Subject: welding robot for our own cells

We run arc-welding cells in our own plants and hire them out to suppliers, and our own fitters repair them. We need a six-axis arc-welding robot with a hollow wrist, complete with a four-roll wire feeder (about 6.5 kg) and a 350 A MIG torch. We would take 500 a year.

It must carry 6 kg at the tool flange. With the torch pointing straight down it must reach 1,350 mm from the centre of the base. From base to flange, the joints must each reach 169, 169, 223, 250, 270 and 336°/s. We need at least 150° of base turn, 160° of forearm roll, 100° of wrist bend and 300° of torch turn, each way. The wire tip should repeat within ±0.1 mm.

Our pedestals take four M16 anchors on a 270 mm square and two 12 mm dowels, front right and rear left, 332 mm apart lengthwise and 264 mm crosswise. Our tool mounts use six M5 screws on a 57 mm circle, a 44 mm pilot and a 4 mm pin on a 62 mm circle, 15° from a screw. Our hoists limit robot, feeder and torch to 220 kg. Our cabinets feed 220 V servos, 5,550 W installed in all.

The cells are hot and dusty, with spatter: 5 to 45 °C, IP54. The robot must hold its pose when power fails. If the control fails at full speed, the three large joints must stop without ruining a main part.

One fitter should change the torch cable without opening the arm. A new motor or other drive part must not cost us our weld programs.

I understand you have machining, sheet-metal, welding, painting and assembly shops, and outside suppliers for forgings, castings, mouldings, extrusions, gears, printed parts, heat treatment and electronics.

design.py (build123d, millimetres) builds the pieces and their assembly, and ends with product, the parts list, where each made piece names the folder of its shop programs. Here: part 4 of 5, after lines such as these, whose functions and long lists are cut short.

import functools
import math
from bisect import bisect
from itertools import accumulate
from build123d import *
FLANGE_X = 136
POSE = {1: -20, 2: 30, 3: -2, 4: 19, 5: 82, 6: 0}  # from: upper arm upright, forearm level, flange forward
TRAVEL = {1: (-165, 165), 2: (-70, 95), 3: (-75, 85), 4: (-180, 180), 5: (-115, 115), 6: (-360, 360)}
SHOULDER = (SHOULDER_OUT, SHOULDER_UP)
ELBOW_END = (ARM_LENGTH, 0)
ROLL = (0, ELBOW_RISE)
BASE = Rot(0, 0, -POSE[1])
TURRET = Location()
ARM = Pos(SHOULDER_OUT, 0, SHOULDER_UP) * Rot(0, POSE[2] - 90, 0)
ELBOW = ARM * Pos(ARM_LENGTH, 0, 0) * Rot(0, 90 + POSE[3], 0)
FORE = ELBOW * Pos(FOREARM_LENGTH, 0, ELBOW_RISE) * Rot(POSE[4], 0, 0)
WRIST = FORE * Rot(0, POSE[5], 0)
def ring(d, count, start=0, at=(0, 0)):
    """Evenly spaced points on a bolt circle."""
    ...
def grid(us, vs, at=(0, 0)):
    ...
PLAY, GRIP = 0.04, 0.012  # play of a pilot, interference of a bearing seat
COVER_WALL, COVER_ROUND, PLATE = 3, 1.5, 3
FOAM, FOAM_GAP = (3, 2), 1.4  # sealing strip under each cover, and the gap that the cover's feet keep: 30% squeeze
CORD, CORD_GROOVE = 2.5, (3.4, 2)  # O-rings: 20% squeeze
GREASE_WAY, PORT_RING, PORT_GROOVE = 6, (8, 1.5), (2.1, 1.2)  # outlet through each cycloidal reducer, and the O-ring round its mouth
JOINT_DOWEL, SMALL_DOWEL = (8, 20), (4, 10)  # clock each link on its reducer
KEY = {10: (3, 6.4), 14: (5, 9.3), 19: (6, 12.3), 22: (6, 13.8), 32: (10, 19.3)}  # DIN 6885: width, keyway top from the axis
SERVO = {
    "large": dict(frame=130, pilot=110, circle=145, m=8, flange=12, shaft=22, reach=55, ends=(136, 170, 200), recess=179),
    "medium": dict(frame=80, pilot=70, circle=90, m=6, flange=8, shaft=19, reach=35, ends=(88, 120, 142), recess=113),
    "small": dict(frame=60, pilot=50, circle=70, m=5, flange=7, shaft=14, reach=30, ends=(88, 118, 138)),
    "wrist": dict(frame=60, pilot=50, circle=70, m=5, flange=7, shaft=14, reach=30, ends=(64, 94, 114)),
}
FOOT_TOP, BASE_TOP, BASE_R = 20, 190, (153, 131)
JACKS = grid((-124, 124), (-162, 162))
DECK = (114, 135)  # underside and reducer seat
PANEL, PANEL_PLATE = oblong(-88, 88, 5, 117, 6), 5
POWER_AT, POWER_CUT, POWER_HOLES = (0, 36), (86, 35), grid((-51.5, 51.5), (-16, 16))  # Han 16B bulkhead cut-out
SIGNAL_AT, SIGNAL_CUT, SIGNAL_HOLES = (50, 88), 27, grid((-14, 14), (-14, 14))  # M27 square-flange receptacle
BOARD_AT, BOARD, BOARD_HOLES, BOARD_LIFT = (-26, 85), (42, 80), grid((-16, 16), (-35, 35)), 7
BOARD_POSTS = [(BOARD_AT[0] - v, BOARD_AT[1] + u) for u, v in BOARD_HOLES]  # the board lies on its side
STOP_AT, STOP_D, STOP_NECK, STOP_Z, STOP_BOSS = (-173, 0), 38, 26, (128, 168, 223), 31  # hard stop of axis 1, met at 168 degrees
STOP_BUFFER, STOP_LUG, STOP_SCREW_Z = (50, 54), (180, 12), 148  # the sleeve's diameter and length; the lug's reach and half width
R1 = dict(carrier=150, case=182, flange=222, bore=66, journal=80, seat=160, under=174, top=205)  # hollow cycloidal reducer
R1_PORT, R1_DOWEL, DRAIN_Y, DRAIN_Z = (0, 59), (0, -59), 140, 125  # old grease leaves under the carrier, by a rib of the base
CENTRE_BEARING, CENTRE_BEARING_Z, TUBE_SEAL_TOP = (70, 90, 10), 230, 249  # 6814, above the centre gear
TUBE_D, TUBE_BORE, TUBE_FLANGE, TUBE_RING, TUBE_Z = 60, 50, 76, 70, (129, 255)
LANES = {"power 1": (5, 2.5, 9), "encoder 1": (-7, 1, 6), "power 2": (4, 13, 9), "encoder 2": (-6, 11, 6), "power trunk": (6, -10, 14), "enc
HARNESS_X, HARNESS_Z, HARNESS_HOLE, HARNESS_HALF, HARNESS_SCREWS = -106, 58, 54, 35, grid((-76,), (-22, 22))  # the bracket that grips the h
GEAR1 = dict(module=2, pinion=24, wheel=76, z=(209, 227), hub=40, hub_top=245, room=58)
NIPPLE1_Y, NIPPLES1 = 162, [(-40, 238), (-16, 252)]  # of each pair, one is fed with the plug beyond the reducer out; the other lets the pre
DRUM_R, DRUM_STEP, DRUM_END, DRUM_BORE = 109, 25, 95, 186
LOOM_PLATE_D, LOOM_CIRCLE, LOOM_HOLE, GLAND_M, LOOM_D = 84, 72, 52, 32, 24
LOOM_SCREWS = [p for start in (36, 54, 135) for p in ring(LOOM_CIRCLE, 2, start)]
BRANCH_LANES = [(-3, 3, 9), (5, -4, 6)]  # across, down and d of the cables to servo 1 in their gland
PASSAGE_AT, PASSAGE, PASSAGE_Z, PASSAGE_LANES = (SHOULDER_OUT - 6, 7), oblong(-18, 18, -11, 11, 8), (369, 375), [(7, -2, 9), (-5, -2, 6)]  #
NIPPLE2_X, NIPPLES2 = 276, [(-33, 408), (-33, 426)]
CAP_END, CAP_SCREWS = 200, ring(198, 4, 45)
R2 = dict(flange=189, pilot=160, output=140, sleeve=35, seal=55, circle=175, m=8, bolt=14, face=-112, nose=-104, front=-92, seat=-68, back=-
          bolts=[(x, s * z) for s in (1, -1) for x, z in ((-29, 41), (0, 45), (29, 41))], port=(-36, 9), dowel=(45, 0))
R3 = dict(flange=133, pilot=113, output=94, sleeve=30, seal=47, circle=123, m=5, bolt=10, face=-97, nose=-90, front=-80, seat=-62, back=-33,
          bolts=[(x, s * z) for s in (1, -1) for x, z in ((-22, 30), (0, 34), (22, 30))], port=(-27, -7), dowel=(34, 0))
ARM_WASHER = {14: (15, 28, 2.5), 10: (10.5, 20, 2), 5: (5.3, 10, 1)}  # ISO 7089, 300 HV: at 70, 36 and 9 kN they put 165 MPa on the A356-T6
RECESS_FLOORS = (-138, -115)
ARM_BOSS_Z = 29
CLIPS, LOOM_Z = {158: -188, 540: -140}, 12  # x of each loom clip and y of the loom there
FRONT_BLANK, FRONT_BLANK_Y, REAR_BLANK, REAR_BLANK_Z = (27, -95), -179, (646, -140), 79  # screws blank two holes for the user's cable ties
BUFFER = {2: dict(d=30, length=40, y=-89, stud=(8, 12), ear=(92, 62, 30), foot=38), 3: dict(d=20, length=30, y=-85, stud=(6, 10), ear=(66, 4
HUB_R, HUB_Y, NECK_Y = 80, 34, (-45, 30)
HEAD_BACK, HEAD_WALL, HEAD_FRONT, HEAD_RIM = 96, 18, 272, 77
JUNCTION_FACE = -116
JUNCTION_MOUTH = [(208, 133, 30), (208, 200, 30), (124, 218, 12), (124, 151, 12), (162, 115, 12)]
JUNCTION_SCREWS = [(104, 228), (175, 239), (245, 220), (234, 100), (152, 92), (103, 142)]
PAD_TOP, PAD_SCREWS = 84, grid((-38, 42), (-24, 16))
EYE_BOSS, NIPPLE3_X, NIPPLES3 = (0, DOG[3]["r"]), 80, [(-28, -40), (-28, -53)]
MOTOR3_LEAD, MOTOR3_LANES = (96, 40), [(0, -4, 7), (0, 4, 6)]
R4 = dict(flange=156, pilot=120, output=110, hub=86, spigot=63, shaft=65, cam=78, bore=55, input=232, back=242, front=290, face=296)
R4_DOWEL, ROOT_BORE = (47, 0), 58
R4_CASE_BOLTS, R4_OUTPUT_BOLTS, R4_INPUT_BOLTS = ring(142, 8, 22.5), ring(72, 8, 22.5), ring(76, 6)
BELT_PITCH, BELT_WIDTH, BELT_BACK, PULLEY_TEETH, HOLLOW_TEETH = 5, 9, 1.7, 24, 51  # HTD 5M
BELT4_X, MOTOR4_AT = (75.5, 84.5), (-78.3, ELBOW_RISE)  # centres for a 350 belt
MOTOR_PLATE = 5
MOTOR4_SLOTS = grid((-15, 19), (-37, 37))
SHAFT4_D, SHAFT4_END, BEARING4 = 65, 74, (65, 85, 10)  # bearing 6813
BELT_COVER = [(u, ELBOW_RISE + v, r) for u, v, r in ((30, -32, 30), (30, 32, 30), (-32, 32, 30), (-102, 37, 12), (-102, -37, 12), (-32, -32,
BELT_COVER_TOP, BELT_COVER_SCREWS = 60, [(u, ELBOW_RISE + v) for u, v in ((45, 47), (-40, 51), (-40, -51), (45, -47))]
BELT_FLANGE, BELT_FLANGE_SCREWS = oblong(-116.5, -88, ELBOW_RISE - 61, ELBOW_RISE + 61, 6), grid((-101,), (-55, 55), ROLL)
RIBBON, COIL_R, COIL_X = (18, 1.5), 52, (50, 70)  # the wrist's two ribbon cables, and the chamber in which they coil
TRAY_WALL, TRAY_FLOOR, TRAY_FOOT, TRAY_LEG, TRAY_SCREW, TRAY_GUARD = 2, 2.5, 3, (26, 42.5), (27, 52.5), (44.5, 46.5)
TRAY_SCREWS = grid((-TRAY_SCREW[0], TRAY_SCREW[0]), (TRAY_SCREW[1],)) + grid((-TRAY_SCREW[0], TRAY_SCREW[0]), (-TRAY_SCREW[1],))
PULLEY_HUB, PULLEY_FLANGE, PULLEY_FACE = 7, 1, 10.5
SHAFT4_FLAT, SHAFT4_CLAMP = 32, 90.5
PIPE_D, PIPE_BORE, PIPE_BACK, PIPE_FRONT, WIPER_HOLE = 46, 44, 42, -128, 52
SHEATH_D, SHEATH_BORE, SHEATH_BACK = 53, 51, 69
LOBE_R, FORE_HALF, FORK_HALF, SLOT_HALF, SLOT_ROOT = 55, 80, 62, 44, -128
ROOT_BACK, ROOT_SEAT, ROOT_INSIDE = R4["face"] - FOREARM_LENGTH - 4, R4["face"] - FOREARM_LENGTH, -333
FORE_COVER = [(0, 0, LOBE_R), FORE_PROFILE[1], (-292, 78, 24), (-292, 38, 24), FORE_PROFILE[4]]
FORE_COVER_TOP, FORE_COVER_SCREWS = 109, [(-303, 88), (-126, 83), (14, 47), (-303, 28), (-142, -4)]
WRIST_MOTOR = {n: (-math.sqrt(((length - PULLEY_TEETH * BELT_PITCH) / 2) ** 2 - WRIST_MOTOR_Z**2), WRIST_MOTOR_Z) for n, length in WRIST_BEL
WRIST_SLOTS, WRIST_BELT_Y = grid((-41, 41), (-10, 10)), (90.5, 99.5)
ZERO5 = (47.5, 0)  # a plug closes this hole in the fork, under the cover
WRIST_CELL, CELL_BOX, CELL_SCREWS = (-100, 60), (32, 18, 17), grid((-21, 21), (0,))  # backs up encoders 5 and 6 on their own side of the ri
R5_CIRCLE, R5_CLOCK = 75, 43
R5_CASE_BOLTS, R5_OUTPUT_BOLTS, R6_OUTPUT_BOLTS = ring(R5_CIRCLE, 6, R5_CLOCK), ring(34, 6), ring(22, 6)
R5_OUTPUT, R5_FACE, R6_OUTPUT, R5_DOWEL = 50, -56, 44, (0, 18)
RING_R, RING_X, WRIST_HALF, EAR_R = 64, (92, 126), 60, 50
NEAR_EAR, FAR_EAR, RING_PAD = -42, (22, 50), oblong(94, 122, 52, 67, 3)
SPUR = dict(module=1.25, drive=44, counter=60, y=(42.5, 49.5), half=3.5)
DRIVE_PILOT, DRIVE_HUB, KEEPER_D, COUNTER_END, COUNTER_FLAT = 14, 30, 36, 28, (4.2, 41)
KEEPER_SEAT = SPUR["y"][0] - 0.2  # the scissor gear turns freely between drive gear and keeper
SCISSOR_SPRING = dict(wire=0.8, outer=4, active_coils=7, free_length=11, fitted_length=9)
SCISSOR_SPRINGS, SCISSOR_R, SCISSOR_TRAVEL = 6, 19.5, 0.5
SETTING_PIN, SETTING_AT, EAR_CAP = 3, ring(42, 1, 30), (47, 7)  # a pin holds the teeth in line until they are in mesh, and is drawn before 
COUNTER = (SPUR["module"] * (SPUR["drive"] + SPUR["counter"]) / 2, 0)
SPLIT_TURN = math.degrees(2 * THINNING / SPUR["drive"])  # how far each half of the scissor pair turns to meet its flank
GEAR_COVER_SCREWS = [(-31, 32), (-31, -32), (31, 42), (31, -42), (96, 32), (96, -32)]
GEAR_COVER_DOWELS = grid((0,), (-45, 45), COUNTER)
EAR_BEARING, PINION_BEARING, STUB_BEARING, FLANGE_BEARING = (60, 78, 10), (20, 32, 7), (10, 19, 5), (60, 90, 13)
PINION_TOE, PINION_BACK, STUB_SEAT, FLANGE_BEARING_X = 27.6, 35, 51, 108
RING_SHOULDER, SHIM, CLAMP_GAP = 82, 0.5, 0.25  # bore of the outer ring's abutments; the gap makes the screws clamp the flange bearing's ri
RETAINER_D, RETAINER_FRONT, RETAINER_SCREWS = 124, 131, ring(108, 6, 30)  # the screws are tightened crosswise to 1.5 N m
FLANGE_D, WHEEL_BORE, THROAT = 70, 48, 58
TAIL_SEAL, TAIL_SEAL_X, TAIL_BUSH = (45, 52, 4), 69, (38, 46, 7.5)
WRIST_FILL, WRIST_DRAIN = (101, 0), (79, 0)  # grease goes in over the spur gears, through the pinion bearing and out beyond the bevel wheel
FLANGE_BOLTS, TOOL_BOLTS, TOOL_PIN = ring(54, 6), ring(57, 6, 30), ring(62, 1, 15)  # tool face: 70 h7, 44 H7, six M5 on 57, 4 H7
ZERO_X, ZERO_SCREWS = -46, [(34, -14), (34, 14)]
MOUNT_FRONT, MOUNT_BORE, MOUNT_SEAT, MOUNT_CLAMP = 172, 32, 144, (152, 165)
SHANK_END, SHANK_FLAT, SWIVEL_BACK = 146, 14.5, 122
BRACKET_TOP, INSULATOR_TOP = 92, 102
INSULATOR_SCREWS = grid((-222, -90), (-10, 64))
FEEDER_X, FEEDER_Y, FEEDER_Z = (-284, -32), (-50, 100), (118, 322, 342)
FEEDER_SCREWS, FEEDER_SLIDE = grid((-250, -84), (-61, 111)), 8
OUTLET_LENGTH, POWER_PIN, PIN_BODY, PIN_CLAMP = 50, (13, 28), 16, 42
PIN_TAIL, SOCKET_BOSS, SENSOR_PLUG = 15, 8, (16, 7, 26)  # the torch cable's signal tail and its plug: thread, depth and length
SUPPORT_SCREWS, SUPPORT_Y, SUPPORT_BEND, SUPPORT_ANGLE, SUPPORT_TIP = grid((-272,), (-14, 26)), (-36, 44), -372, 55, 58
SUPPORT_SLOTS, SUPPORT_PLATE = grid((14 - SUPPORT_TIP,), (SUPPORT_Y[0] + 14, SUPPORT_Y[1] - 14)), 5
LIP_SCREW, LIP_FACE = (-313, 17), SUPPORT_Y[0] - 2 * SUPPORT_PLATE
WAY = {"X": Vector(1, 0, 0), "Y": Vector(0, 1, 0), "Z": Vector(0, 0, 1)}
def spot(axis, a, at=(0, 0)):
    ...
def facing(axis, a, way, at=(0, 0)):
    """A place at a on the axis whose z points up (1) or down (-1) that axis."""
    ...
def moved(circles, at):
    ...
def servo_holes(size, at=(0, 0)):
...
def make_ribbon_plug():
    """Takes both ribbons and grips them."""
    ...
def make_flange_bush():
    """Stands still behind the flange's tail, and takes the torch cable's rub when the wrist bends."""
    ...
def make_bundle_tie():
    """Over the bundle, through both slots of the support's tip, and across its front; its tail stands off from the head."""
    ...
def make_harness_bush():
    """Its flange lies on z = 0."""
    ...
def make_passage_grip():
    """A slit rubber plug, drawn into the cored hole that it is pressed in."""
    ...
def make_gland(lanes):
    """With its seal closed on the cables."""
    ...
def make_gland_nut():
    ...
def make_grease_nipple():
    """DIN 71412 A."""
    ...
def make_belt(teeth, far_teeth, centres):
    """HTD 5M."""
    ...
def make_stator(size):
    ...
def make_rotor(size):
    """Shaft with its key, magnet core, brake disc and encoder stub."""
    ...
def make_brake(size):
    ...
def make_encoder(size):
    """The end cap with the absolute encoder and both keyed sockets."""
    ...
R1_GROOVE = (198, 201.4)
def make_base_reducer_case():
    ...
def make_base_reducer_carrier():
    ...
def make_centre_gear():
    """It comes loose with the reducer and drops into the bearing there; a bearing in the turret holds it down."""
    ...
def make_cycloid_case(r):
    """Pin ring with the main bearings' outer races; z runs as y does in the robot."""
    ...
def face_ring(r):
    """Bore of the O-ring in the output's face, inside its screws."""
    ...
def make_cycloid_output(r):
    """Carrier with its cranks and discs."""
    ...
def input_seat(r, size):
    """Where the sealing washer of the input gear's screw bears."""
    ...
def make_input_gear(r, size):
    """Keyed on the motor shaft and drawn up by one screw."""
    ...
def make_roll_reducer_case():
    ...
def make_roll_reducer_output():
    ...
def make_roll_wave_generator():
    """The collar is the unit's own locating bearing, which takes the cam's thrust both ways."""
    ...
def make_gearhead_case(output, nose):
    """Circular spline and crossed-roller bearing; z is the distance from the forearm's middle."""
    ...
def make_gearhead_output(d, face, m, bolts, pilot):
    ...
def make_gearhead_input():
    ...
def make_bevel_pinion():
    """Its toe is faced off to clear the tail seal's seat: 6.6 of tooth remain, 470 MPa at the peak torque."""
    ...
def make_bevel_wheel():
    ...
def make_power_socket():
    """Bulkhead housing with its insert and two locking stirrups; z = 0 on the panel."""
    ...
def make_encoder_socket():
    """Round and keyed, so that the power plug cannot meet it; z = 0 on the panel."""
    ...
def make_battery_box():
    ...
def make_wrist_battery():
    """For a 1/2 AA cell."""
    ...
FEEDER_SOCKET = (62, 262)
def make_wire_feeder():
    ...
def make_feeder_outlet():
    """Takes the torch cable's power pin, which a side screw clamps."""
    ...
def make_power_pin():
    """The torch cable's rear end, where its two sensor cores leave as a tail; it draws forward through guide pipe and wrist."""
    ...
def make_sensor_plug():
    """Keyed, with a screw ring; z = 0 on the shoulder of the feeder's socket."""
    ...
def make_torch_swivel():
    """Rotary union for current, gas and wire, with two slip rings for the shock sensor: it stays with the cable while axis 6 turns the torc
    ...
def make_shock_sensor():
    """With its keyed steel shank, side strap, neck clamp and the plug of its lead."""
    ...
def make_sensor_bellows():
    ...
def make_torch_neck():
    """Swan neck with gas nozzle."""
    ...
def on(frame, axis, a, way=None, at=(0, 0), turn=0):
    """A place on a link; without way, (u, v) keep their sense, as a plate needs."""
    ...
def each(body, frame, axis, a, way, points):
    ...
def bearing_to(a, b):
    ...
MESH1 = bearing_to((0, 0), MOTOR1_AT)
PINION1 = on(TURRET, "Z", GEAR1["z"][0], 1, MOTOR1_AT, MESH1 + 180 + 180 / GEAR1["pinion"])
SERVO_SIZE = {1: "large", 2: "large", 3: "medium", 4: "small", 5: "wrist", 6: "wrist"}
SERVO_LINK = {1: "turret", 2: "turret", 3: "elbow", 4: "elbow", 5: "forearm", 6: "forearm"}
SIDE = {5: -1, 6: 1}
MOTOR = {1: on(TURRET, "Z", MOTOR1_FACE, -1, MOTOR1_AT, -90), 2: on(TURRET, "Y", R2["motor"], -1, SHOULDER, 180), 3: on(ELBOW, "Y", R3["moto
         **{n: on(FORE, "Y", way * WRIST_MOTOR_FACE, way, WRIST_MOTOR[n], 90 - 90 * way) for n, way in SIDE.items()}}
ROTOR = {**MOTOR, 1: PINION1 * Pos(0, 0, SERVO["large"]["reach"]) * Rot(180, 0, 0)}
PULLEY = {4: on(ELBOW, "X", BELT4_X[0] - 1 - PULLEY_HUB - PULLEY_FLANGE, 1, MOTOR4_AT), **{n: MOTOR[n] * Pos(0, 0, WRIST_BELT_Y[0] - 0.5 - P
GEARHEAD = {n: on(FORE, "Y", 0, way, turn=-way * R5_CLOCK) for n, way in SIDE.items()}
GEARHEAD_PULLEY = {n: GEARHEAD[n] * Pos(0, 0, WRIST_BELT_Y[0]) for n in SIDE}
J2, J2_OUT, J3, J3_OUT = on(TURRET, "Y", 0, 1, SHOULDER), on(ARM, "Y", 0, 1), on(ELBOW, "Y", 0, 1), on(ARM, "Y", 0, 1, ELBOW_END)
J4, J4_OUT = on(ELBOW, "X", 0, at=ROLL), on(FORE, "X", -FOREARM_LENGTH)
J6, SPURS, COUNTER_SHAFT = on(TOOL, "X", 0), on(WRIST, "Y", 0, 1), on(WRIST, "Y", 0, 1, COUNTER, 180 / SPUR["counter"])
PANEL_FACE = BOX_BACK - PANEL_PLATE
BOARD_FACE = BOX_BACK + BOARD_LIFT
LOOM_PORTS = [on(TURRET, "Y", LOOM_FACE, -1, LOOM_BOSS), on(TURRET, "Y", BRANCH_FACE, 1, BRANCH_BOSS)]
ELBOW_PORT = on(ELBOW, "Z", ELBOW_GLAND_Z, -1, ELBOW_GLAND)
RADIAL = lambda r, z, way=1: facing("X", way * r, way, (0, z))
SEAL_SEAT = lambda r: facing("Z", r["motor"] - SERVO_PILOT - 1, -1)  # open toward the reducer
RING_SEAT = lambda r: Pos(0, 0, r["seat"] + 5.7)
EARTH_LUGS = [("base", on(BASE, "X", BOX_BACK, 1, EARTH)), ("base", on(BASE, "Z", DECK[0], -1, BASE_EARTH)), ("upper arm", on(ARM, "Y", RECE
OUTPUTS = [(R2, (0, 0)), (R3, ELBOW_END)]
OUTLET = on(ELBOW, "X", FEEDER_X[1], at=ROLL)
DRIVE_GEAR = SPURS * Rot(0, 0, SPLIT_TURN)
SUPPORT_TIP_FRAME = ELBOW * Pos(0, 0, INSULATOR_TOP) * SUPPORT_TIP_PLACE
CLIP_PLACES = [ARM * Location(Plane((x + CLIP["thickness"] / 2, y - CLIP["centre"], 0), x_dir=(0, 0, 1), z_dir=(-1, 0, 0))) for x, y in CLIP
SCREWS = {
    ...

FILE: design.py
    "Motor 1 screw": (8, 25, each("turret", MOTOR[1], "Z", -SERVO["large"]["flange"], -1, servo_holes("large"))),
    "Reducer 2 screw": (8, 40, each("turret", TURRET, "Y", R2["front"], -1, case_bolts(R2, SHOULDER))),
    "Motor 2 screw": (8, 22, each("turret", MOTOR[2], "Z", -SERVO["large"]["flange"], -1, servo_holes("large"))),
    "Input gear screw": (6, 25, [(f"motor {n}", j * facing("Z", input_seat(r, SERVO_SIZE[n]) - 1, -1)) for n, j, r in ((2, J2, R2), (3, J3, R3))]),
    "Cap screw": (4, 12, each("turret", TURRET, "Y", DRUM_END + COVER_SEAT, 1, moved(CAP_SCREWS, SHOULDER))),
    "Loom plate screw": (4, 10, [s for port in LOOM_PORTS for s in each("turret", port, "Z", PLATE, 1, LOOM_SCREWS)]),
    "Shoulder screw": (14, 50, each("upper arm", ARM, "Y", RECESS_FLOORS[0] - ARM_WASHER[14][2], -1, R2["bolts"])),
    "Elbow screw": (10, 35, each("upper arm", ARM, "Y", RECESS_FLOORS[1] - ARM_WASHER[10][2], -1, moved(R3["bolts"], ELBOW_END))),
    "Arm plug": (8, 10, [s for (r, at), floor in zip(OUTPUTS, RECESS_FLOORS) for s in each("upper arm", ARM, "Y", floor, -1, moved([r["port"]], at))]),  # grease outlets
    "Blanking screw": (4, 8, each("upper arm", ARM, "Y", FRONT_BLANK_Y, -1, [FRONT_BLANK]) + each("upper arm", ARM, "Z", REAR_BLANK_Z, 1, [REAR_BLANK])),
    "Lower clip screw": (4, 20, each("upper arm", ARM, "Y", clip_seat(min(CLIPS)), -1, grid((min(CLIPS),), (-ARM_BOSS_Z, ARM_BOSS_Z)))),
    "Upper clip screw": (4, 50, each("upper arm", ARM, "Y", clip_seat(max(CLIPS)), -1, grid((max(CLIPS),), (-ARM_BOSS_Z, ARM_BOSS_Z)))),
    "Reducer 3 screw": (5, 30, each("elbow", ELBOW, "Y", R3["front"], -1, case_bolts(R3))),
    "Motor 3 screw": (6, 16, each("elbow", MOTOR[3], "Z", -SERVO["medium"]["flange"], -1, servo_holes("medium"))),
    "Reducer 4 screw": (5, 20, each("elbow", J4, "Z", HEAD_FRONT + 12, 1, R4_CASE_BOLTS)),
    "Roll shaft screw": (4, 12, each("roll shaft", J4, "Z", R4["input"] - 5, -1, R4_INPUT_BOLTS)),
    "Small motor screw": (5, 12, [s for n in (4, 5, 6) for s in each(SERVO_LINK[n], MOTOR[n], "Z", -SERVO["small"]["flange"], -1, servo_holes("small"))]),
    "Motor plate screw": (4, 12, each("elbow", ELBOW, "X", HEAD_BACK - MOTOR_PLATE, -1, moved(MOTOR4_SLOTS, MOTOR4_AT)) + [s for n in SIDE for s in each("forearm", MOTOR[n], "Z", MOTOR_PLATE, 1, WRIST_SLOTS)]),
    "Tray screw": (3, 10, each("elbow", J4, "Z", HEAD_BACK - TRAY_FOOT, -1, TRAY_SCREWS)),
    "Belt cover screw": (4, 12, each("elbow", ELBOW, "X", HEAD_BACK - COVER_SEAT, -1, BELT_COVER_SCREWS + BELT_FLANGE_SCREWS)),
    "Elbow cover screw": (4, 12, each("elbow", ELBOW, "Y", JUNCTION_FACE - COVER_SEAT, -1, JUNCTION_SCREWS)),
    "Bracket screw": (8, 20, each("elbow", ELBOW, "Z", BRACKET_TOP, 1, PAD_SCREWS)),
    "Insulator screw": (6, 20, each("elbow", ELBOW, "Z", INSULATOR_TOP + 1.6, 1, INSULATOR_SCREWS)),
    "Feeder screw": (6, 25, each("elbow", ELBOW, "Z", INSULATOR_TOP + 3, 1, FEEDER_SCREWS)),
    "Support screw": (6, 25, each("elbow", ELBOW, "Z", BRACKET_TOP - 1.6, -1, SUPPORT_SCREWS)),
    "Lip screw": (5, 8, each("elbow", ELBOW, "Y", LIP_FACE, -1, moved([LIP_SCREW], (0, INSULATOR_TOP)))),
    "Forearm screw": (6, 25, each("forearm", FORE, "X", ROOT_INSIDE + PLATE, 1, R4_OUTPUT_BOLTS)),
    "Wrist battery screw": (3, 8, each("forearm", FORE, "Y", FORE_HALF + 2.5, 1, moved(CELL_SCREWS, WRIST_CELL))),
    "Gearhead screw": (4, 16, [s for n in SIDE for s in each("forearm", GEARHEAD[n], "Z", FORE_HALF, 1, ring(R5_CIRCLE, 6))]),
    "Forearm cover screw": (4, 12, [s for way in SIDE.values() for s in each("forearm", FORE, "Y", way * (FORE_HALF + COVER_SEAT), way, FORE_COVER_SCREWS)]),
    "Wrist screw": (5, 20, each("wrist", WRIST, "Y", NEAR_EAR - 2 + ARM_WASHER[5][2], 1, R5_OUTPUT_BOLTS)),
    "Gear cover screw": (4, 12, each("wrist", WRIST, "Y", WRIST_HALF - 4.5, 1, GEAR_COVER_SCREWS)),
    "Retainer screw": (4, 12, each("wrist", WRIST, "X", RETAINER_FRONT, 1, RETAINER_SCREWS)),
    "Zero block screw": (4, 10, each("wrist", WRIST, "X", ZERO_X - 5, -1, ZERO_SCREWS)),
    "Drive gear screw": (4, 20, each("drive gear", SPURS, "Z", KEEPER_SEAT - PLATE, -1, R6_OUTPUT_BOLTS)),
    "Flange screw": (3, 35, each("flange", J6, "Z", FLANGE_X - 4, 1, FLANGE_BOLTS)),
    "Mount screw": (5, 16, each("flange", J6, "Z", MOUNT_SEAT, 1, TOOL_BOLTS)),
}
SET_SCREWS = {
    "Pinion set screw": (6, 6, [("motor 1", PINION1 * RADIAL(KEY[22][1] + 5.7, (GEAR1["z"][1] + GEAR1["hub_top"]) / 2 - GEAR1["z"][0]))]),
    "Motor pulley set screw": (4, 6, [(f"motor {n}", PULLEY[n] * RADIAL(KEY[14][1] + 5.7, PULLEY_HUB / 2)) for n in (4, 5, 6)]),
    "Gearhead pulley set screw": (4, 8, [(f"input {n}", GEARHEAD_PULLEY[n] * RADIAL(KEY[10][1] + 7.7, 5)) for n in SIDE]),
    "Hollow pulley set screw": (4, 8, [("roll shaft", J4 * RADIAL(SHAFT4_FLAT + 8, SHAFT4_CLAMP, way)) for way in (1, -1)]),
    "Torch set screw": (6, 20, [("flange", J6 * RADIAL(SHANK_FLAT + 20, z, -1)) for z in MOUNT_CLAMP]),
    "Power pin screw": (6, 8, each("elbow", OUTLET, "Y", POWER_PIN[0] / 2 + 8, 1, [(0, PIN_CLAMP)])),
    "Stop screw": (8, 10, each("base", BASE, "X", STOP_AT[0] - (STOP_D - PLAY) / 2 - 10, -1, [(0, STOP_SCREW_Z)])),
}
COVER_SCREWS = {"Motor cap": SCREWS["Cap screw"][2], "Belt cover": SCREWS["Belt cover screw"][2], "Elbow cover": SCREWS["Elbow cover screw"][2],
                "Right forearm cover": SCREWS["Forearm cover screw"][2][:5], "Left forearm cover": SCREWS["Forearm cover screw"][2][5:]}
SERVO_AXES = {"Large": (1, 2), "Medium": (3,), "Small": (4,), "Wrist": (5, 6)}
PLACES = {
    **{name: places for name, (_, _, places) in {**SCREWS, **SET_SCREWS}.items()},
    **{f"{size} servo {part}": [(SERVO_LINK[n], MOTOR[n]) for n in axes] for size, axes in SERVO_AXES.items() for part in ("stator", "brake", "encoder")},
    **{f"{size} servo rotor": [(f"motor {n}", ROTOR[n]) for n in axes] for size, axes in SERVO_AXES.items()},
    "Base": [("base", BASE)],
    "Harness bracket": [("base", on(BASE, "Z", DECK[0]))],
    "Harness grip": each("base", BASE, "X", HARNESS_X, -1, [(0, HARNESS_Z)]),
    "Harness bush": [("base", on(BASE, "Z", DECK[0], -1)), ("base", on(BASE, "Z", TUBE_Z[1], 1))],
    "Guide tube": [("base", BASE)],
    "Reducer 1 carrier": [("base", BASE)],
    "Tube O-ring": [("base", on(BASE, "Z", DECK[1] - CORD_GROOVE[1] / 2))],
    "Levelling nut": each("base", BASE, "Z", FOOT_TOP, 1, JACKS),
    "Stop post": each("base", BASE, "Z", 0, 1, [STOP_AT]),
    "Stop buffer": each("base", BASE, "Z", STOP_Z[1], 1, [STOP_AT]),
    "Earth terminal": EARTH_LUGS,
    "Drain plug": each("base", BASE, "Y", DRAIN_Y - 1, 1, [(0, DRAIN_Z)]),
    "Port O-ring": each("base", BASE, "Z", DECK[1] + PORT_GROOVE[1] / 2, 1, [R1_PORT]) + [s for r, at in OUTPUTS for s in each("upper arm", ARM, "Y", r["face"] + PORT_GROOVE[1] / 2, 1, moved([r["port"]], at))],
    "Joint dowel": each("base", BASE, "Z", DECK[1] - JOINT_DOWEL[1] / 2, 1, [R1_DOWEL]) + [s for r, at in OUTPUTS for s in each("upper arm", ARM, "Y", r["face"] - JOINT_DOWEL[1] / 2, 1, moved([r["dowel"]], at))],
    "Cover sleeve": [(link, head * Pos(0, 0, -COVER_SEAT)) for heads in COVER_SCREWS.values() for link, head in heads],
    "Connector panel": [("base", on(BASE, "X", PANEL_FACE))],
    "Power socket": each("base", BASE, "X", PANEL_FACE, -1, [POWER_AT]),
    "Encoder socket": each("base", BASE, "X", PANEL_FACE, -1, [SIGNAL_AT]),
    "Battery box": each("base", BASE, "X", PANEL_FACE, -1, [BOARD_AT]),
    "Stand-off": each("base", BASE, "X", PANEL_FACE, 1, BOARD_POSTS),
    "Battery board": [("base", on(BASE, "X", BOARD_FACE, 1, BOARD_AT, 90))],
    "Turret": [("turret", TURRET)],
    "Reducer 1 case": [("turret", TURRET)],
    "Reducer 1 O-ring": [("turret", on(TURRET, "Z", sum(R1_GROOVE) / 2))],
    "Centre gear": [("centre gear", on(TURRET, "Z", 0, 1, turn=MESH1))],
    "Centre bearing inner": [("centre gear", on(TURRET, "Z", CENTRE_BEARING_Z))],
    "Centre bearing outer": [("turret", on(TURRET, "Z", CENTRE_BEARING_Z))],
    "Tube seal": [("turret", on(TURRET, "Z", TUBE_SEAL_TOP, -1))],
    "Passage grip": each("turret", TURRET, "Z", 0, 1, [PASSAGE_AT]),
    "Turret pinion": [("motor 1", PINION1)],
    "Reducer 2 case": [("turret", J2)],
    "Reducer 2 O-ring": [("turret", J2 * RING_SEAT(R2))],
    "Reducer 2 output": [("upper arm", J2_OUT)],
    "Reducer 2 input gear": [("motor 2", J2 * Rot(0, 0, 180))],
    "Output 2 O-ring": [("upper arm", J2_OUT * Pos(0, 0, R2["face"] + CORD_GROOVE[1] / 2))],
    "Sealing washer": [(f"motor {n}", j * facing("Z", input_seat(r, SERVO_SIZE[n]), -1)) for n, j, r in ((2, J2, R2), (3, J3, R3))],
    "Motor cap strip": [("turret", on(TURRET, "Y", DRUM_END + FOAM_GAP, at=SHOULDER))],
    "Motor 2 seal": [("turret", J2 * SEAL_SEAT(R2))],
    "Motor cap": [("turret", TURRET * Pos(spot("Y", 0, SHOULDER)))],
    "Loom plate": [("turret", port) for port in LOOM_PORTS],
    "Gland": [("turret", LOOM_PORTS[0] * Pos(0, 0, PLATE)), ("elbow", ELBOW_PORT)],
    "Branch gland": [("turret", LOOM_PORTS[1] * Pos(0, 0, PLATE))],
    "Gland nut": [("turret", port * Pos(0, 0, -6)) for port in LOOM_PORTS],
    "Grease nipple": each("turret", TURRET, "X", NIPPLE2_X, 1, NIPPLES2) + each("elbow", ELBOW, "X", NIPPLE3_X, 1, NIPPLES3) + each("turret", TURRET, "Y", NIPPLE1_Y, 1, NIPPLES1),
    "Upper arm": [("upper arm", ARM)],
    **{name: [("upper arm", on(ARM, "X", x, way, (BUFFER[n]["y"], z))) for x, z, way in buffer_seats(n)] for name, n in (("Shoulder buffer", 2), ("Elbow buffer", 3))},
    "Shoulder washer": each("upper arm", ARM, "Y", RECESS_FLOORS[0], -1, R2["bolts"]),
    "Elbow washer": each("upper arm", ARM, "Y", RECESS_FLOORS[1], -1, moved(R3["bolts"], ELBOW_END)),
    "Loom clip": [("upper arm", place) for place in CLIP_PLACES],
    "Output 3 O-ring": [("upper arm", J3_OUT * Pos(0, 0, R3["face"] + CORD_GROOVE[1] / 2))],
    "Reducer 3 output": [("upper arm", J3_OUT)],
    "Elbow housing": [("elbow", ELBOW)],
    "Reducer 3 case": [("elbow", J3)],
    "Reducer 3 O-ring": [("elbow", J3 * RING_SEAT(R3))],
    "Reducer 3 input gear": [("motor 3", J3 * Rot(0, 0, 90))],
    "Motor 3 seal": [("elbow", J3 * SEAL_SEAT(R3))],
    "Motor 3 grommet": each("elbow", ELBOW, "Y", NECK_Y[1], 1, [MOTOR3_LEAD]),
    "Reducer 4 case": [("elbow", J4)],
    "Reducer 4 O-ring": [("elbow", J4 * Pos(0, 0, HEAD_FRONT - 5.7))],
    "Reducer 4 output": [("forearm", J4_OUT)],
    "Reducer 4 wave generator": [("roll shaft", J4)],
    "Roll shaft": [("roll shaft", J4)],
    "Roll bearing inner": [("roll shaft", J4 * Pos(0, 0, HEAD_BACK))],
    "Roll bearing outer": [("elbow", J4 * Pos(0, 0, HEAD_BACK))],
    "Hollow pulley": [("roll shaft", J4)],
    "Motor pulley": [(f"motor {n}", PULLEY[n]) for n in (4, 5, 6)],
    "Roll motor plate": [("elbow", on(ELBOW, "X", HEAD_BACK - MOTOR_PLATE, at=MOTOR4_AT))],
    "Roll belt": [("elbow", on(ELBOW, "X", BELT4_X[0], at=MOTOR4_AT))],
    "Belt cover": [("elbow", ELBOW)],
    "Belt cover strip": [("elbow", on(ELBOW, "X", HEAD_BACK - FOAM_GAP))],
    "Pipe wiper": each("elbow", ELBOW, "X", COIL_X[0] - COVER_WALL, -1, [ROLL]),
    **{name: [("elbow", J4 * Pos(0, 0, HEAD_BACK))] for name in ("Ribbon socket", "Ribbon plug")},
    **{name: [("elbow", J4)] for name in ("Upper coil tray", "Lower coil tray")},
    "Coil hub": [("forearm", J4_OUT * Rot(0, 0, turn)) for turn in (0, 180)],
    "Elbow cover": [("elbow", ELBOW)],
    "Elbow cover strip": [("elbow", on(ELBOW, "Y", JUNCTION_FACE - FOAM_GAP + FOAM[1]))],
    "Feeder bracket": [("elbow", on(ELBOW, "Z", PAD_TOP))],
    "Insulator": [("elbow", on(ELBOW, "Z", BRACKET_TOP))],
    "Insulator washer": each("elbow", ELBOW, "Z", INSULATOR_TOP, 1, INSULATOR_SCREWS) + each("elbow", ELBOW, "Z", BRACKET_TOP, -1, FEEDER_SCREWS + SUPPORT_SCREWS),
    "Insulator nut": each("elbow", ELBOW, "Z", BRACKET_TOP - 1.6, -1, FEEDER_SCREWS) + each("elbow", ELBOW, "Z", INSULATOR_TOP + SUPPORT_PLATE, 1, SUPPORT_SCREWS),
    "Bundle tie": [("elbow", SUPPORT_TIP_FRAME)],
    "Bundle support": [("elbow", on(ELBOW, "Z", INSULATOR_TOP))],
    "Wire feeder": [("elbow", ELBOW)],
    "Feeder outlet": [("elbow", OUTLET)],
    "Power pin": [("elbow", OUTLET * Pos(0, 0, OUTLET_LENGTH))],
    "Sensor plug": each("elbow", ELBOW, "X", FEEDER_X[1] + SOCKET_BOSS, 1, [FEEDER_SOCKET]),
    "Forearm": [("forearm", FORE)],
    "Guide pipe": [("forearm", J4_OUT * Pos(0, 0, PIPE_BACK))],
    "Cable sheath": [("forearm", J4_OUT * Pos(0, 0, SHEATH_BACK))],
    "Pipe flange": [("forearm", on(FORE, "X", ROOT_INSIDE))],
    "Pipe bush": [("forearm", on(FORE, "X", PIPE_FRONT - 8))],
    "Wrist motor plate": [("forearm", MOTOR[n]) for n in SIDE],
    "Wrist battery": each("forearm", FORE, "Y", FORE_HALF, 1, [WRIST_CELL]),
    "Gearhead 5 case": [("forearm", GEARHEAD[5])],
    "Gearhead 5 output": [("wrist", on(WRIST, "Y", 0, -1))],
    "Gearhead 5 wave generator": [("input 5", GEARHEAD[5])],
    "Gearhead 6 case": [("forearm", GEARHEAD[6])],
    "Gearhead 6 output": [("drive gear", SPURS)],
    "Gearhead 6 wave generator": [("input 6", GEARHEAD[6])],
    "Gearhead pulley": [(f"input {n}", GEARHEAD_PULLEY[n]) for n in SIDE],
    **{f"Axis {n} belt": [("forearm", on(FORE, "Y", way * (WRIST_BELT_Y[0] + 0.5), way, turn=-way * bearing_to((0, 0), WRIST_MOTOR[n])))] for n, way in SIDE.items()},
    "Right forearm cover": [("forearm", FORE)],
    "Left forearm cover": [("forearm", FORE)],
    "Forearm cover strip": [("forearm", on(FORE, "Y", y)) for y in (FOAM[1] - FOAM_GAP - FORE_HALF, FORE_HALF + FOAM_GAP)],
    "Wrist body": [("wrist", WRIST)],
    "Gear cover": [("wrist", on(WRIST, "Y", WRIST_HALF))],
    "Dowel": each("wrist", WRIST, "Y", FAR_EAR[1] - 6, 1, GEAR_COVER_DOWELS) + each("flange", J6, "Z", FLANGE_X - 6, 1, TOOL_PIN)
    + each("forearm", FORE, "X", ROOT_SEAT - SMALL_DOWEL[1] / 2, 1, [R4_DOWEL]) + each("wrist", WRIST, "Y", R5_FACE - SMALL_DOWEL[1] / 2, 1, [R5_DOWEL]),
    "Wrist washer": each("wrist", WRIST, "Y", NEAR_EAR - 2, 1, R5_OUTPUT_BOLTS),
    "Wrist plug": each("wrist", WRIST, "Y", WRIST_HALF, 1, [WRIST_FILL]) + each("wrist", WRIST, "Y", -WRIST_HALF, -1, [WRIST_DRAIN]) + each("forearm", FORE, "Y", -FORE_HALF, -1, [ZERO5]),
    "Ear bearing inner": [("forearm", SPURS * Pos(0, 0, FAR_EAR[1]))],
    "Ear bearing outer": [("wrist", SPURS * Pos(0, 0, FAR_EAR[1]))],
    "Wave spring": [("forearm", SPURS * Pos(0, 0, WRIST_HALF))],
    "Ear cap": [("wrist", SPURS * Pos(0, 0, FAR_EAR[0] + 2))],
    "Drive gear": [("drive gear", DRIVE_GEAR)],
    "Scissor gear": [("drive gear", SPURS * Rot(0, 0, -SPLIT_TURN))],
    "Scissor spring": [("drive gear", SPURS * Rot(0, 0, 360 * k / SCISSOR_SPRINGS) * facing("Y", -SCISSOR_SPRING["fitted_length"] / 2, 1, (SCISSOR_R, SPUR["y"][0] + SPUR["half"]))) for k in range(SCISSOR_SPRINGS)],
    "Gear keeper": [("drive gear", SPURS * Pos(0, 0, KEEPER_SEAT - PLATE))],
    "Counter gear": [("counter gear", COUNTER_SHAFT)],
    "Bevel pinion": [("counter gear", COUNTER_SHAFT)],
    "Pinion bearing inner": [("counter gear", COUNTER_SHAFT * Pos(0, 0, PINION_BACK))],
    "Pinion bearing outer": [("wrist", COUNTER_SHAFT * Pos(0, 0, PINION_BACK))],
    "Stub bearing inner": [("counter gear", COUNTER_SHAFT * Pos(0, 0, STUB_SEAT))],
    "Stub bearing outer": [("wrist", COUNTER_SHAFT * Pos(0, 0, STUB_SEAT))],
    "Bevel wheel": [("flange", J6 * Pos(0, 0, COUNTER[0]))],
    "Bevel shim": [("flange", J6 * Pos(0, 0, FLANGE_BEARING_X - SHIM))],
    "Flange bearing inner": [("flange", J6 * Pos(0, 0, FLANGE_BEARING_X))],
    "Flange bearing outer": [("wrist", on(WRIST, "X", FLANGE_BEARING_X))],
    "Bearing retainer": [("wrist", on(WRIST, "X", 0))],
    "Flange seal": [("wrist", on(WRIST, "X", RETAINER_FRONT, -1))],
    "Zero block": [("wrist", on(WRIST, "X", ZERO_X - 5))],
    "Tool flange": [("flange", J6)],
    "Flange bush": [("wrist", on(WRIST, "X", THROAT - 2))],
    "Tail seal": [("wrist", on(WRIST, "X", TAIL_SEAL_X))],
    "Torch mount": [("flange", J6)],
    "Torch swivel": [("swivel", J6)],
    "Shock sensor": [("flange", J6)],
    "Sensor bellows": [("flange", J6)],
    "Torch neck": [("flange", J6)],
}


def copies(name, part):
    return [place * part for _, place in PLACES[name]]


def cap_screws(name):
    return copies(name, make_screw(*SCREWS[name][:2]))


def set_screws(name):
    return copies(name, make_set_screw(*SET_SCREWS[name][:2]))


if __name__ == "__main__":
    assembly = Compound(children=[
        *copies("Base", make_base()),  # Base
        *copies("Harness bracket", make_harness_bracket()),  # Harness bracket
        *copies("Harness grip", make_grommet(HARNESS_HOLE, 8, [(y, x, d) for x, y, d in LANES.values()])),  # Harness grip
        *copies("Harness bush", make_harness_bush()),  # Harness bush
        *copies("Guide tube", make_guide_tube()),  # Guide tube
        *copies("Reducer 1 carrier", make_base_reducer_carrier()),  # Reducer 1 carrier
        *copies("Tube O-ring", make_o_ring(TUBE_RING)),  # Tube O-ring
        *copies("Levelling nut", make_nut(12, 18, 6)),  # Levelling nut
        *copies("Stop post", make_stop_post()),  # Stop post
        *copies("Stop buffer", make_sleeve(STOP_NECK - 1, *STOP_BUFFER)),  # Stop buffer
        *copies("Earth terminal", make_ring_terminal()),  # Earth terminal
        *copies("Drain plug", make_set_screw(10, 10)),  # Drain plug
        *copies("Port O-ring", make_o_ring(*PORT_RING)),  # Port O-ring
        *copies("Joint dowel", make_sleeve(0, *JOINT_DOWEL)),  # Joint dowel
        *copies("Cover sleeve", make_cover_sleeve()),  # Cover sleeve
        *copies("Connector panel", make_connector_panel()),  # Connector panel
        *copies("Power socket", make_power_socket()),  # Power socket
        *copies("Encoder socket", make_encoder_socket()),  # Encoder socket
        *copies("Battery box", make_battery_box()),  # Battery box
        *copies("Stand-off", make_sleeve(3, 4.2, PANEL_PLATE + BOARD_LIFT)),  # Stand-off
        *copies("Battery board", make_battery_board()),  # Battery board
        *copies("Turret", make_turret()),  # Turret
        *copies("Reducer 1 case", make_base_reducer_case()),  # Reducer 1 case
        *copies("Reducer 1 O-ring", make_o_ring(R1["case"] - 4)),  # Reducer 1 O-ring
        *copies("Centre gear", make_centre_gear()),  # Centre gear
        *copies("Centre bearing inner", make_inner_ring(*CENTRE_BEARING)),  # Centre bearing inner
        *copies("Centre bearing outer", make_outer_ring(*CENTRE_BEARING)),  # Centre bearing outer
        *copies("Tube seal", make_lip_seal(TUBE_D, 75, 8)),  # Tube seal
        *copies("Passage grip", make_passage_grip()),  # Passage grip
        *copies("Turret pinion", make_turret_pinion()),  # Turret pinion
        *copies("Reducer 2 case", make_cycloid_case(R2)),  # Reducer 2 case
        *copies("Reducer 2 O-ring", make_o_ring(R2["pilot"] - 4)),  # Reducer 2 O-ring
        *copies("Reducer 2 output", make_cycloid_output(R2)),  # Reducer 2 output
        *copies("Reducer 2 input gear", make_input_gear(R2, "large")),  # Reducer 2 input gear
        *copies("Output 2 O-ring", make_o_ring(face_ring(R2))),  # Output 2 O-ring
        *copies("Sealing washer", make_sleeve(6.2, 10, 1)),  # Sealing washer
        *copies("Motor cap strip", make_foam_strip([(0, 0, DRUM_BORE / 2)], -2.3, [])),  # Motor cap strip
        *copies("Motor 2 seal", make_lip_seal(R2["sleeve"], R2["seal"], 8)),  # Motor 2 seal
        *copies("Motor cap", make_motor_cap()),  # Motor cap

        *copies("Loom plate", make_loom_plate()),  # Loom plate
        *copies("Gland", make_gland([(0, 0, LOOM_D)])),  # Gland
        *copies("Branch gland", make_gland(BRANCH_LANES)),  # Branch gland
        *copies("Gland nut", make_gland_nut()),  # Gland nut
        *copies("Grease nipple", make_grease_nipple()),  # Grease nipple
        *copies("Upper arm", make_upper_arm()),  # Upper arm
        *copies("Shoulder buffer", make_buffer(2)),  # Shoulder buffer
        *copies("Elbow buffer", make_buffer(3)),  # Elbow buffer
        *copies("Shoulder washer", make_sleeve(*ARM_WASHER[14])),  # Shoulder washer
        *copies("Elbow washer", make_sleeve(*ARM_WASHER[10])),  # Elbow washer
        *copies("Loom clip", make_loom_clip()),  # Loom clip
        *copies("Output 3 O-ring", make_o_ring(face_ring(R3))),  # Output 3 O-ring
        *copies("Reducer 3 output", make_cycloid_output(R3)),  # Reducer 3 output
        *copies("Elbow housing", make_elbow_housing()),  # Elbow housing
        *copies("Reducer 3 case", make_cycloid_case(R3)),  # Reducer 3 case
        *copies("Reducer 3 O-ring", make_o_ring(R3["pilot"] - 4)),  # Reducer 3 O-ring
        *copies("Reducer 3 input gear", make_input_gear(R3, "medium")),  # Reducer 3 input gear
        *copies("Motor 3 seal", make_lip_seal(R3["sleeve"], R3["seal"], 8)),  # Motor 3 seal
        *copies("Motor 3 grommet", make_grommet(20, 8, MOTOR3_LANES)),  # Motor 3 grommet
        *copies("Reducer 4 case", make_roll_reducer_case()),  # Reducer 4 case
        *copies("Reducer 4 O-ring", make_o_ring(R4["pilot"] - 4)),  # Reducer 4 O-ring
        *copies("Reducer 4 output", make_roll_reducer_output()),  # Reducer 4 output
        *copies("Reducer 4 wave generator", make_roll_wave_generator()),  # Reducer 4 wave generator
        *copies("Roll shaft", make_roll_shaft()),  # Roll shaft
        *copies("Roll bearing inner", make_inner_ring(*BEARING4)),  # Roll bearing inner
        *copies("Roll bearing outer", make_outer_ring(*BEARING4)),  # Roll bearing outer
        *copies("Hollow pulley", make_hollow_pulley()),  # Hollow pulley
        *copies("Motor pulley", make_motor_pulley()),  # Motor pulley
        *copies("Roll motor plate", make_roll_motor_plate()),  # Roll motor plate
        *copies("Roll belt", make_belt(PULLEY_TEETH, HOLLOW_TEETH, -MOTOR4_AT[0])),  # Roll belt
        *copies("Belt cover", make_belt_cover()),  # Belt cover
        *copies("Belt cover strip", make_foam_strip(BELT_COVER, 0.1, BELT_COVER_SCREWS)),  # Belt cover strip
        *copies("Pipe wiper", make_pipe_wiper()),  # Pipe wiper
        *copies("Ribbon socket", make_ribbon_socket()),  # Ribbon socket
        *copies("Ribbon plug", make_ribbon_plug()),  # Ribbon plug
        *copies("Upper coil tray", make_upper_coil_tray()),  # Upper coil tray
        *copies("Lower coil tray", make_lower_coil_tray()),  # Lower coil tray
        *copies("Coil hub", make_coil_hub()),  # Coil hub
        *copies("Elbow cover", make_elbow_cover()),  # Elbow cover
        *copies("Elbow cover strip", make_foam_strip(JUNCTION_MOUTH, -4.5, [])),  # Elbow cover strip
        *copies("Feeder bracket", make_feeder_bracket()),  # Feeder bracket
        *copies("Insulator", make_insulator()),  # Insulator
        *copies("Insulator washer", make_sleeve(6.4, 12, 1.6)),  # Insulator washer
        *copies("Insulator nut", make_nut(6, 10, 5.2, 1.8)),  # Insulator nut
        *copies("Bundle tie", make_bundle_tie()),  # Bundle tie
        *copies("Bundle support", make_bundle_support()),  # Bundle support
        *copies("Wire feeder", make_wire_feeder()),  # Wire feeder
        *copies("Feeder outlet", make_feeder_outlet()),  # Feeder outlet
        *copies("Power pin", make_power_pin()),  # Power pin
        *copies("Sensor plug", make_sensor_plug()),  # Sensor plug
        *copies("Forearm", make_forearm()),  # Forearm
        *copies("Guide pipe", make_guide_pipe()),  # Guide pipe
        *copies("Cable sheath", make_cable_sheath()),  # Cable sheath
        *copies("Pipe flange", make_pipe_flange()),  # Pipe flange
        *copies("Pipe bush", make_sleeve(PIPE_D - 1.5, 88.5, 7)),  # Pipe bush
        *copies("Wrist motor plate", make_wrist_motor_plate()),  # Wrist motor plate
        *copies("Wrist battery", make_wrist_battery()),  # Wrist battery
        *copies("Gearhead 5 case", make_gearhead_case(R5_OUTPUT, False)),  # Gearhead 5 case
        *copies("Gearhead 5 output", make_gearhead_output(R5_OUTPUT, -R5_FACE, 5, R5_OUTPUT_BOLTS, 0)),  # Gearhead 5 output
        *copies("Gearhead 5 wave generator", make_gearhead_input()),  # Gearhead 5 wave generator
        *copies("Gearhead 6 case", make_gearhead_case(R6_OUTPUT, True)),  # Gearhead 6 case
        *copies("Gearhead 6 output", make_gearhead_output(R6_OUTPUT, SPUR["y"][1], 4, R6_OUTPUT_BOLTS, DRIVE_PILOT)),  # Gearhead 6 output
        *copies("Gearhead 6 wave generator", make_gearhead_input()),  # Gearhead 6 wave generator
        *copies("Gearhead pulley", make_gearhead_pulley()),  # Gearhead pulley
        *copies("Right forearm cover", make_right_forearm_cover()),  # Right forearm cover
        *copies("Left forearm cover", make_left_forearm_cover()),  # Left forearm cover
        *copies("Forearm cover strip", make_foam_strip(FORE_COVER, 0.2, FORE_COVER_SCREWS)),  # Forearm cover strip
        *copies("Wrist body", make_wrist_body()),  # Wrist body
        *copies("Gear cover", make_gear_cover()),  # Gear cover
        *copies("Dowel", make_sleeve(0, *SMALL_DOWEL)),  # Dowel
        *copies("Wrist washer", make_sleeve(*ARM_WASHER[5])),  # Wrist washer
        *copies("Wrist plug", make_set_screw(6, 6)),  # Wrist plug
        *copies("Ear bearing inner", make_inner_ring(*EAR_BEARING)),  # Ear bearing inner
        *copies("Ear bearing outer", make_outer_ring(*EAR_BEARING)),  # Ear bearing outer
        *copies("Wave spring", make_wave_spring()),  # Wave spring
        *copies("Ear cap", make_sleeve(0, EAR_CAP[0] + 0.3, EAR_CAP[1])),  # Ear cap
        *copies("Drive gear", make_drive_gear()),  # Drive gear
        *copies("Scissor gear", make_scissor_gear()),  # Scissor gear
        *copies("Scissor spring", make_scissor_spring()),  # Scissor spring
        *copies("Gear keeper", make_gear_keeper()),  # Gear keeper
        *copies("Counter gear", make_counter_gear()),  # Counter gear
        *copies("Bevel pinion", make_bevel_pinion()),  # Bevel pinion
        *copies("Pinion bearing inner", make_inner_ring(*PINION_BEARING)),  # Pinion bearing inner
        *copies("Pinion bearing outer", make_outer_ring(*PINION_BEARING)),  # Pinion bearing outer
        *copies("Stub bearing inner", make_inner_ring(*STUB_BEARING)),  # Stub bearing inner
        *copies("Stub bearing outer", make_outer_ring(*STUB_BEARING)),  # Stub bearing outer
        *copies("Bevel wheel", make_bevel_wheel()),  # Bevel wheel
        *copies("Bevel shim", make_bevel_shim()),  # Bevel shim
        *copies("Flange bearing inner", make_inner_ring(*FLANGE_BEARING)),  # Flange bearing inner
        *copies("Flange bearing outer", make_outer_ring(*FLANGE_BEARING)),  # Flange bearing outer
        *copies("Bearing retainer", make_bearing_retainer()),  # Bearing retainer
        *copies("Flange seal", make_lip_seal(FLANGE_D, 85, 8)),  # Flange seal
        *copies("Zero block", make_zero_block()),  # Zero block
        *copies("Tool flange", make_tool_flange()),  # Tool flange
        *copies("Flange bush", make_flange_bush()),  # Flange bush
        *copies("Torch mount", make_torch_mount()),  # Torch mount
        *copies("Tail seal", make_tail_seal()),  # Tail seal
        *copies("Torch swivel", make_torch_swivel()),  # Torch swivel
        *copies("Shock sensor", make_shock_sensor()),  # Shock sensor
        *copies("Sensor bellows", make_sensor_bellows()),  # Sensor bellows
        *copies("Torch neck", make_torch_neck()),  # Torch neck
        *copies("Axis 5 belt", make_belt(PULLEY_TEETH, PULLEY_TEETH, math.hypot(*WRIST_MOTOR[5]))),  # Axis 5 belt
        *copies("Axis 6 belt", make_belt(PULLEY_TEETH, PULLEY_TEETH, math.hypot(*WRIST_MOTOR[6]))),  # Axis 6 belt
        *copies("Large servo stator", make_stator("large")),  # Large servo stator
        *copies("Large servo rotor", make_rotor("large")),  # Large servo rotor
        *copies("Large servo brake", make_brake("large")),  # Large servo brake
        *copies("Large servo encoder", make_encoder("large")),  # Large servo encoder
        *copies("Medium servo stator", make_stator("medium")),  # Medium servo stator
        *copies("Medium servo rotor", make_rotor("medium")),  # Medium servo rotor
        *copies("Medium servo brake", make_brake("medium")),  # Medium servo brake
        *copies("Medium servo encoder", make_encoder("medium")),  # Medium servo encoder
        *copies("Small servo stator", make_stator("small")),  # Small servo stator
        *copies("Small servo rotor", make_rotor("small")),  # Small servo rotor
        *copies("Small servo brake", make_brake("small")),  # Small servo brake
        *copies("Small servo encoder", make_encoder("small")),  # Small servo encoder
        *copies("Wrist servo stator", make_stator("wrist")),  # Wrist servo stator
        *copies("Wrist servo rotor", make_rotor("wrist")),  # Wrist servo rotor
        *copies("Wrist servo brake", make_brake("wrist")),  # Wrist servo brake
        *copies("Wrist servo encoder", make_encoder("wrist")),  # Wrist servo encoder
        *cap_screws("Levelling screw"),  # Levelling screw
        *cap_screws("Carrier screw"),  # Carrier screw
        *cap_screws("Harness screw"),  # Harness screw
        *cap_screws("Panel screw"),  # Panel screw
        *cap_screws("Socket screw"),  # Socket screw
        *cap_screws("Encoder socket screw"),  # Encoder socket screw
        *cap_screws("Battery screw"),  # Battery screw
        *cap_screws("Earth screw"),  # Earth screw
        *cap_screws("Arm earth screw"),  # Arm earth screw
        *cap_screws("Board screw"),  # Board screw
        *cap_screws("Reducer 1 screw"),  # Reducer 1 screw
        *cap_screws("Motor 1 screw"),  # Motor 1 screw
        *cap_screws("Reducer 2 screw"),  # Reducer 2 screw
        *cap_screws("Motor 2 screw"),  # Motor 2 screw
        *cap_screws("Input gear screw"),  # Input gear screw
        *cap_screws("Cap screw"),  # Cap screw
        *cap_screws("Loom plate screw"),  # Loom plate screw
        *cap_screws("Shoulder screw"),  # Shoulder screw
        *cap_screws("Elbow screw"),  # Elbow screw
        *cap_screws("Arm plug"),  # Arm plug
        *cap_screws("Blanking screw"),  # Blanking screw
        *cap_screws("Lower clip screw"),  # Lower clip screw
        *cap_screws("Upper clip screw"),  # Upper clip screw
        *cap_screws("Reducer 3 screw"),  # Reducer 3 screw
        *cap_screws("Motor 3 screw"),  # Motor 3 screw
        *cap_screws("Reducer 4 screw"),  # Reducer 4 screw
        *cap_screws("Roll shaft screw"),  # Roll shaft screw
        *cap_screws("Small motor screw"),  # Small motor screw
        *cap_screws("Motor plate screw"),  # Motor plate screw
        *cap_screws("Tray screw"),  # Tray screw
        *cap_screws("Belt cover screw"),  # Belt cover screw
        *cap_screws("Elbow cover screw"),  # Elbow cover screw
        *cap_screws("Bracket screw"),  # Bracket screw
        *cap_screws("Insulator screw"),  # Insulator screw
        *cap_screws("Feeder screw"),  # Feeder screw
        *cap_screws("Support screw"),  # Support screw
        *cap_screws("Lip screw"),  # Lip screw
        *cap_screws("Forearm screw"),  # Forearm screw
        *cap_screws("Wrist battery screw"),  # Wrist battery screw
        *cap_screws("Gearhead screw"),  # Gearhead screw
        *cap_screws("Forearm cover screw"),  # Forearm cover screw
        *cap_screws("Wrist screw"),  # Wrist screw
        *cap_screws("Gear cover screw"),  # Gear cover screw
        *cap_screws("Retainer screw"),  # Retainer screw
        *cap_screws("Zero block screw"),  # Zero block screw
        *cap_screws("Drive gear screw"),  # Drive gear screw
        *cap_screws("Flange screw"),  # Flange screw
        *cap_screws("Mount screw"),  # Mount screw
        *set_screws("Pinion set screw"),  # Pinion set screw
        *set_screws("Motor pulley set screw"),  # Motor pulley set screw
        *set_screws("Gearhead pulley set screw"),  # Gearhead pulley set screw
        *set_screws("Hollow pulley set screw"),  # Hollow pulley set screw
        *set_screws("Torch set screw"),  # Torch set screw
        *set_screws("Power pin screw"),  # Power pin screw
        *set_screws("Stop screw"),  # Stop screw
    ])

    # ============================================================ the product
    def named(*names):
        """Copies' names; a piece's name stands for all its copies."""
        return [copy for name in names for copy in ([f"{name}-{k + 1}" for k in range(len(PLACES[name]))] if name in PLACES else [name])]

    def some(name, first, last):
        return [f"{name}-{k}" for k in range(first, last + 1)]

    def point(frame, *p):
        return [round(v, 3) for v in (frame * Pos(*p)).position]

    def heading(frame, way):
        return [round(v, 6) for v in (frame * Pos(Vector(way))).position - frame.position]

    def put(names, frame=TURRET, axis="Z", way=1, travel=0):
        step = {"put": named(*([names] if isinstance(names, str) else names))}
        return {**step, "from": heading(frame, WAY[axis] * way), "travel": travel} if travel else step

    def drive_in(name, first=1, last=None):
        """Screws of one direction, each along its own axis."""
        size = {**SCREWS, **SET_SCREWS}[name]
        return put(some(name, first, last or len(size[2])), size[2][first - 1][1], "Z", 1, size[1] + 5)

    def laid(name):
        return {"put": named(name), "in_place": "opened"}

    def group(name, *steps):
        return {"group": name, "steps": list(steps)}

    def servo(n):
        size = SERVO_SIZE[n].capitalize()
        return [f"{size} servo {part}-{SERVO_AXES[size].index(n) + 1}" for part in ("stator", "rotor", "brake", "encoder")]

    def belted_motor(n, carrier):
        k = n - 3
        return group(f"motor {n}", put(servo(n)), put(carrier, MOTOR[n], "Z", 1, 40), drive_in("Small motor screw", 4 * k - 3, 4 * k), put(f"Motor pulley-{k}", MOTOR[n], "Z", 1, 35), drive_in("Motor pulley set screw", k, k))

    def geared_motor(n, k):
        return group(f"motor {n}", put(servo(n)), put(f"Reducer {n} input gear", MOTOR[n], "Z", 1, 60), put(f"Sealing washer-{k}", MOTOR[n], "Z", 1, 40), drive_in("Input gear screw", k, k))

    def sleeves(cover):
        owners = [name for name, heads in COVER_SCREWS.items() for _ in heads]
        return [copy for copy, owner in zip(named("Cover sleeve"), owners) if owner == cover]

    def sealed(cover, strip, frame, axis, way):
        """A cover with its sleeves pressed in and its strip stuck on, ready to be put."""
        return group(cover.lower(), put(cover), put(sleeves(cover), frame, axis, -way, 10), put(strip, frame, axis, -way, 10))

    def led_in(copy, frame, *moves):
        """By several straight moves, listed from its place outward."""
        return {"put": [copy], "path": [[round(a - b, 3) for a, b in zip(point(frame, *move), point(frame, 0, 0, 0))] for move in moves]}

    def hinge(name, link, moves, frame, axis, number=None):
        joint = {"name": name, "type": "hinge", "on": link, "moves": moves, "at": point(frame, 0, 0, 0), "axis": heading(frame, WAY[axis])}
        return {**joint, "range": [end - POSE[number] for end in TRAVEL[number]]} if number else joint

    def made(material, finish):
        return {"material": material, "finish": finish}

    def bought(name, grams, finish="steel", material="steel", **more):
        return {"bought": name, "grams": grams, "finish": finish, "material": material, **more}

    RED, BLACK, BLACK_PLASTIC, RUBBER = "#d8232f paint", "#1c1d20 paint", "#17181b plastic", dict(finish="black rubber", material="rubber NBR")
    MADE = {
        "Base": made("ductile iron", BLACK), "Turret": made("ductile iron", RED),
        **{name: made("aluminium A356", RED) for name in ("Upper arm", "Elbow housing", "Forearm", "Wrist body")},  # A356-T6: the foundry treats them before they are machined
        **{name: made("ABS V0", BLACK_PLASTIC) for name in ("Motor cap", "Elbow cover", "Belt cover", "Right forearm cover", "Left forearm cover")},
        **{name: made("mild steel S235", BLACK) for name in ("Connector panel", "Loom plate", "Zero block")},
        **{name: made("mild steel S235", "#6d7073 paint") for name in ("Feeder bracket", "Bundle support")},
        **{name: made("mild steel S235", "zinc steel") for name in ("Harness bracket", "Roll motor plate", "Wrist motor plate", "Pipe flange", "Cable sheath")},
        "Guide pipe": made("phenolic laminate", BLACK_PLASTIC),
        **{name: made("steel C45", "blackened steel") for name in ("Guide tube", "Roll shaft", "Bearing retainer", "Stop post")},
        "Bevel shim": made("steel DC01", "steel"), "Loom clip": made("acetal (POM)", "white plastic"), **{name: made("PA12", "white plastic") for name in ("Upper coil tray", "Lower coil tray", "Coil hub")},
        **{name: made("case-hardening steel 16MnCr5", "steel") for name in ("Turret pinion", "Drive gear", "Scissor gear", "Counter gear")},
        "Scissor spring": made("spring steel", "steel"), "Gear keeper": made("mild steel S235", "steel"),
        **{name: made("aluminium 6061-T6", "aluminium") for name in ("Hollow pulley", "Motor pulley", "Gearhead pulley", "Torch mount")},
        "Gear cover": made("aluminium 6061-T6", RED), "Tool flange": made("alloy steel 42CrMo4", "steel"), "Insulator": made("phenolic laminate", "#d9b27c plastic"), "Battery board": made("FR4", "green plastic"),
    }
    # Watts, rated and peak N m, top rpm, then grams of stator, rotor, brake and encoder
    RATING = {"Large": (2000, 9.55, 28.6, 3000, (5500, 1900, 1400, 400)), "Medium": (750, 2.4, 7.2, 4500, (1800, 600, 600, 200)), "Small": (400, 1.27, 3.8, 6000, (950, 300, 330, 120)), "Wrist": (200, 0.64, 1.9, 6000, (650, 220, 320, 110))}
    RATIO = {1: 33, 2: 101, 3: 323 / 3, 4: 50, 5: 100, 6: 30}
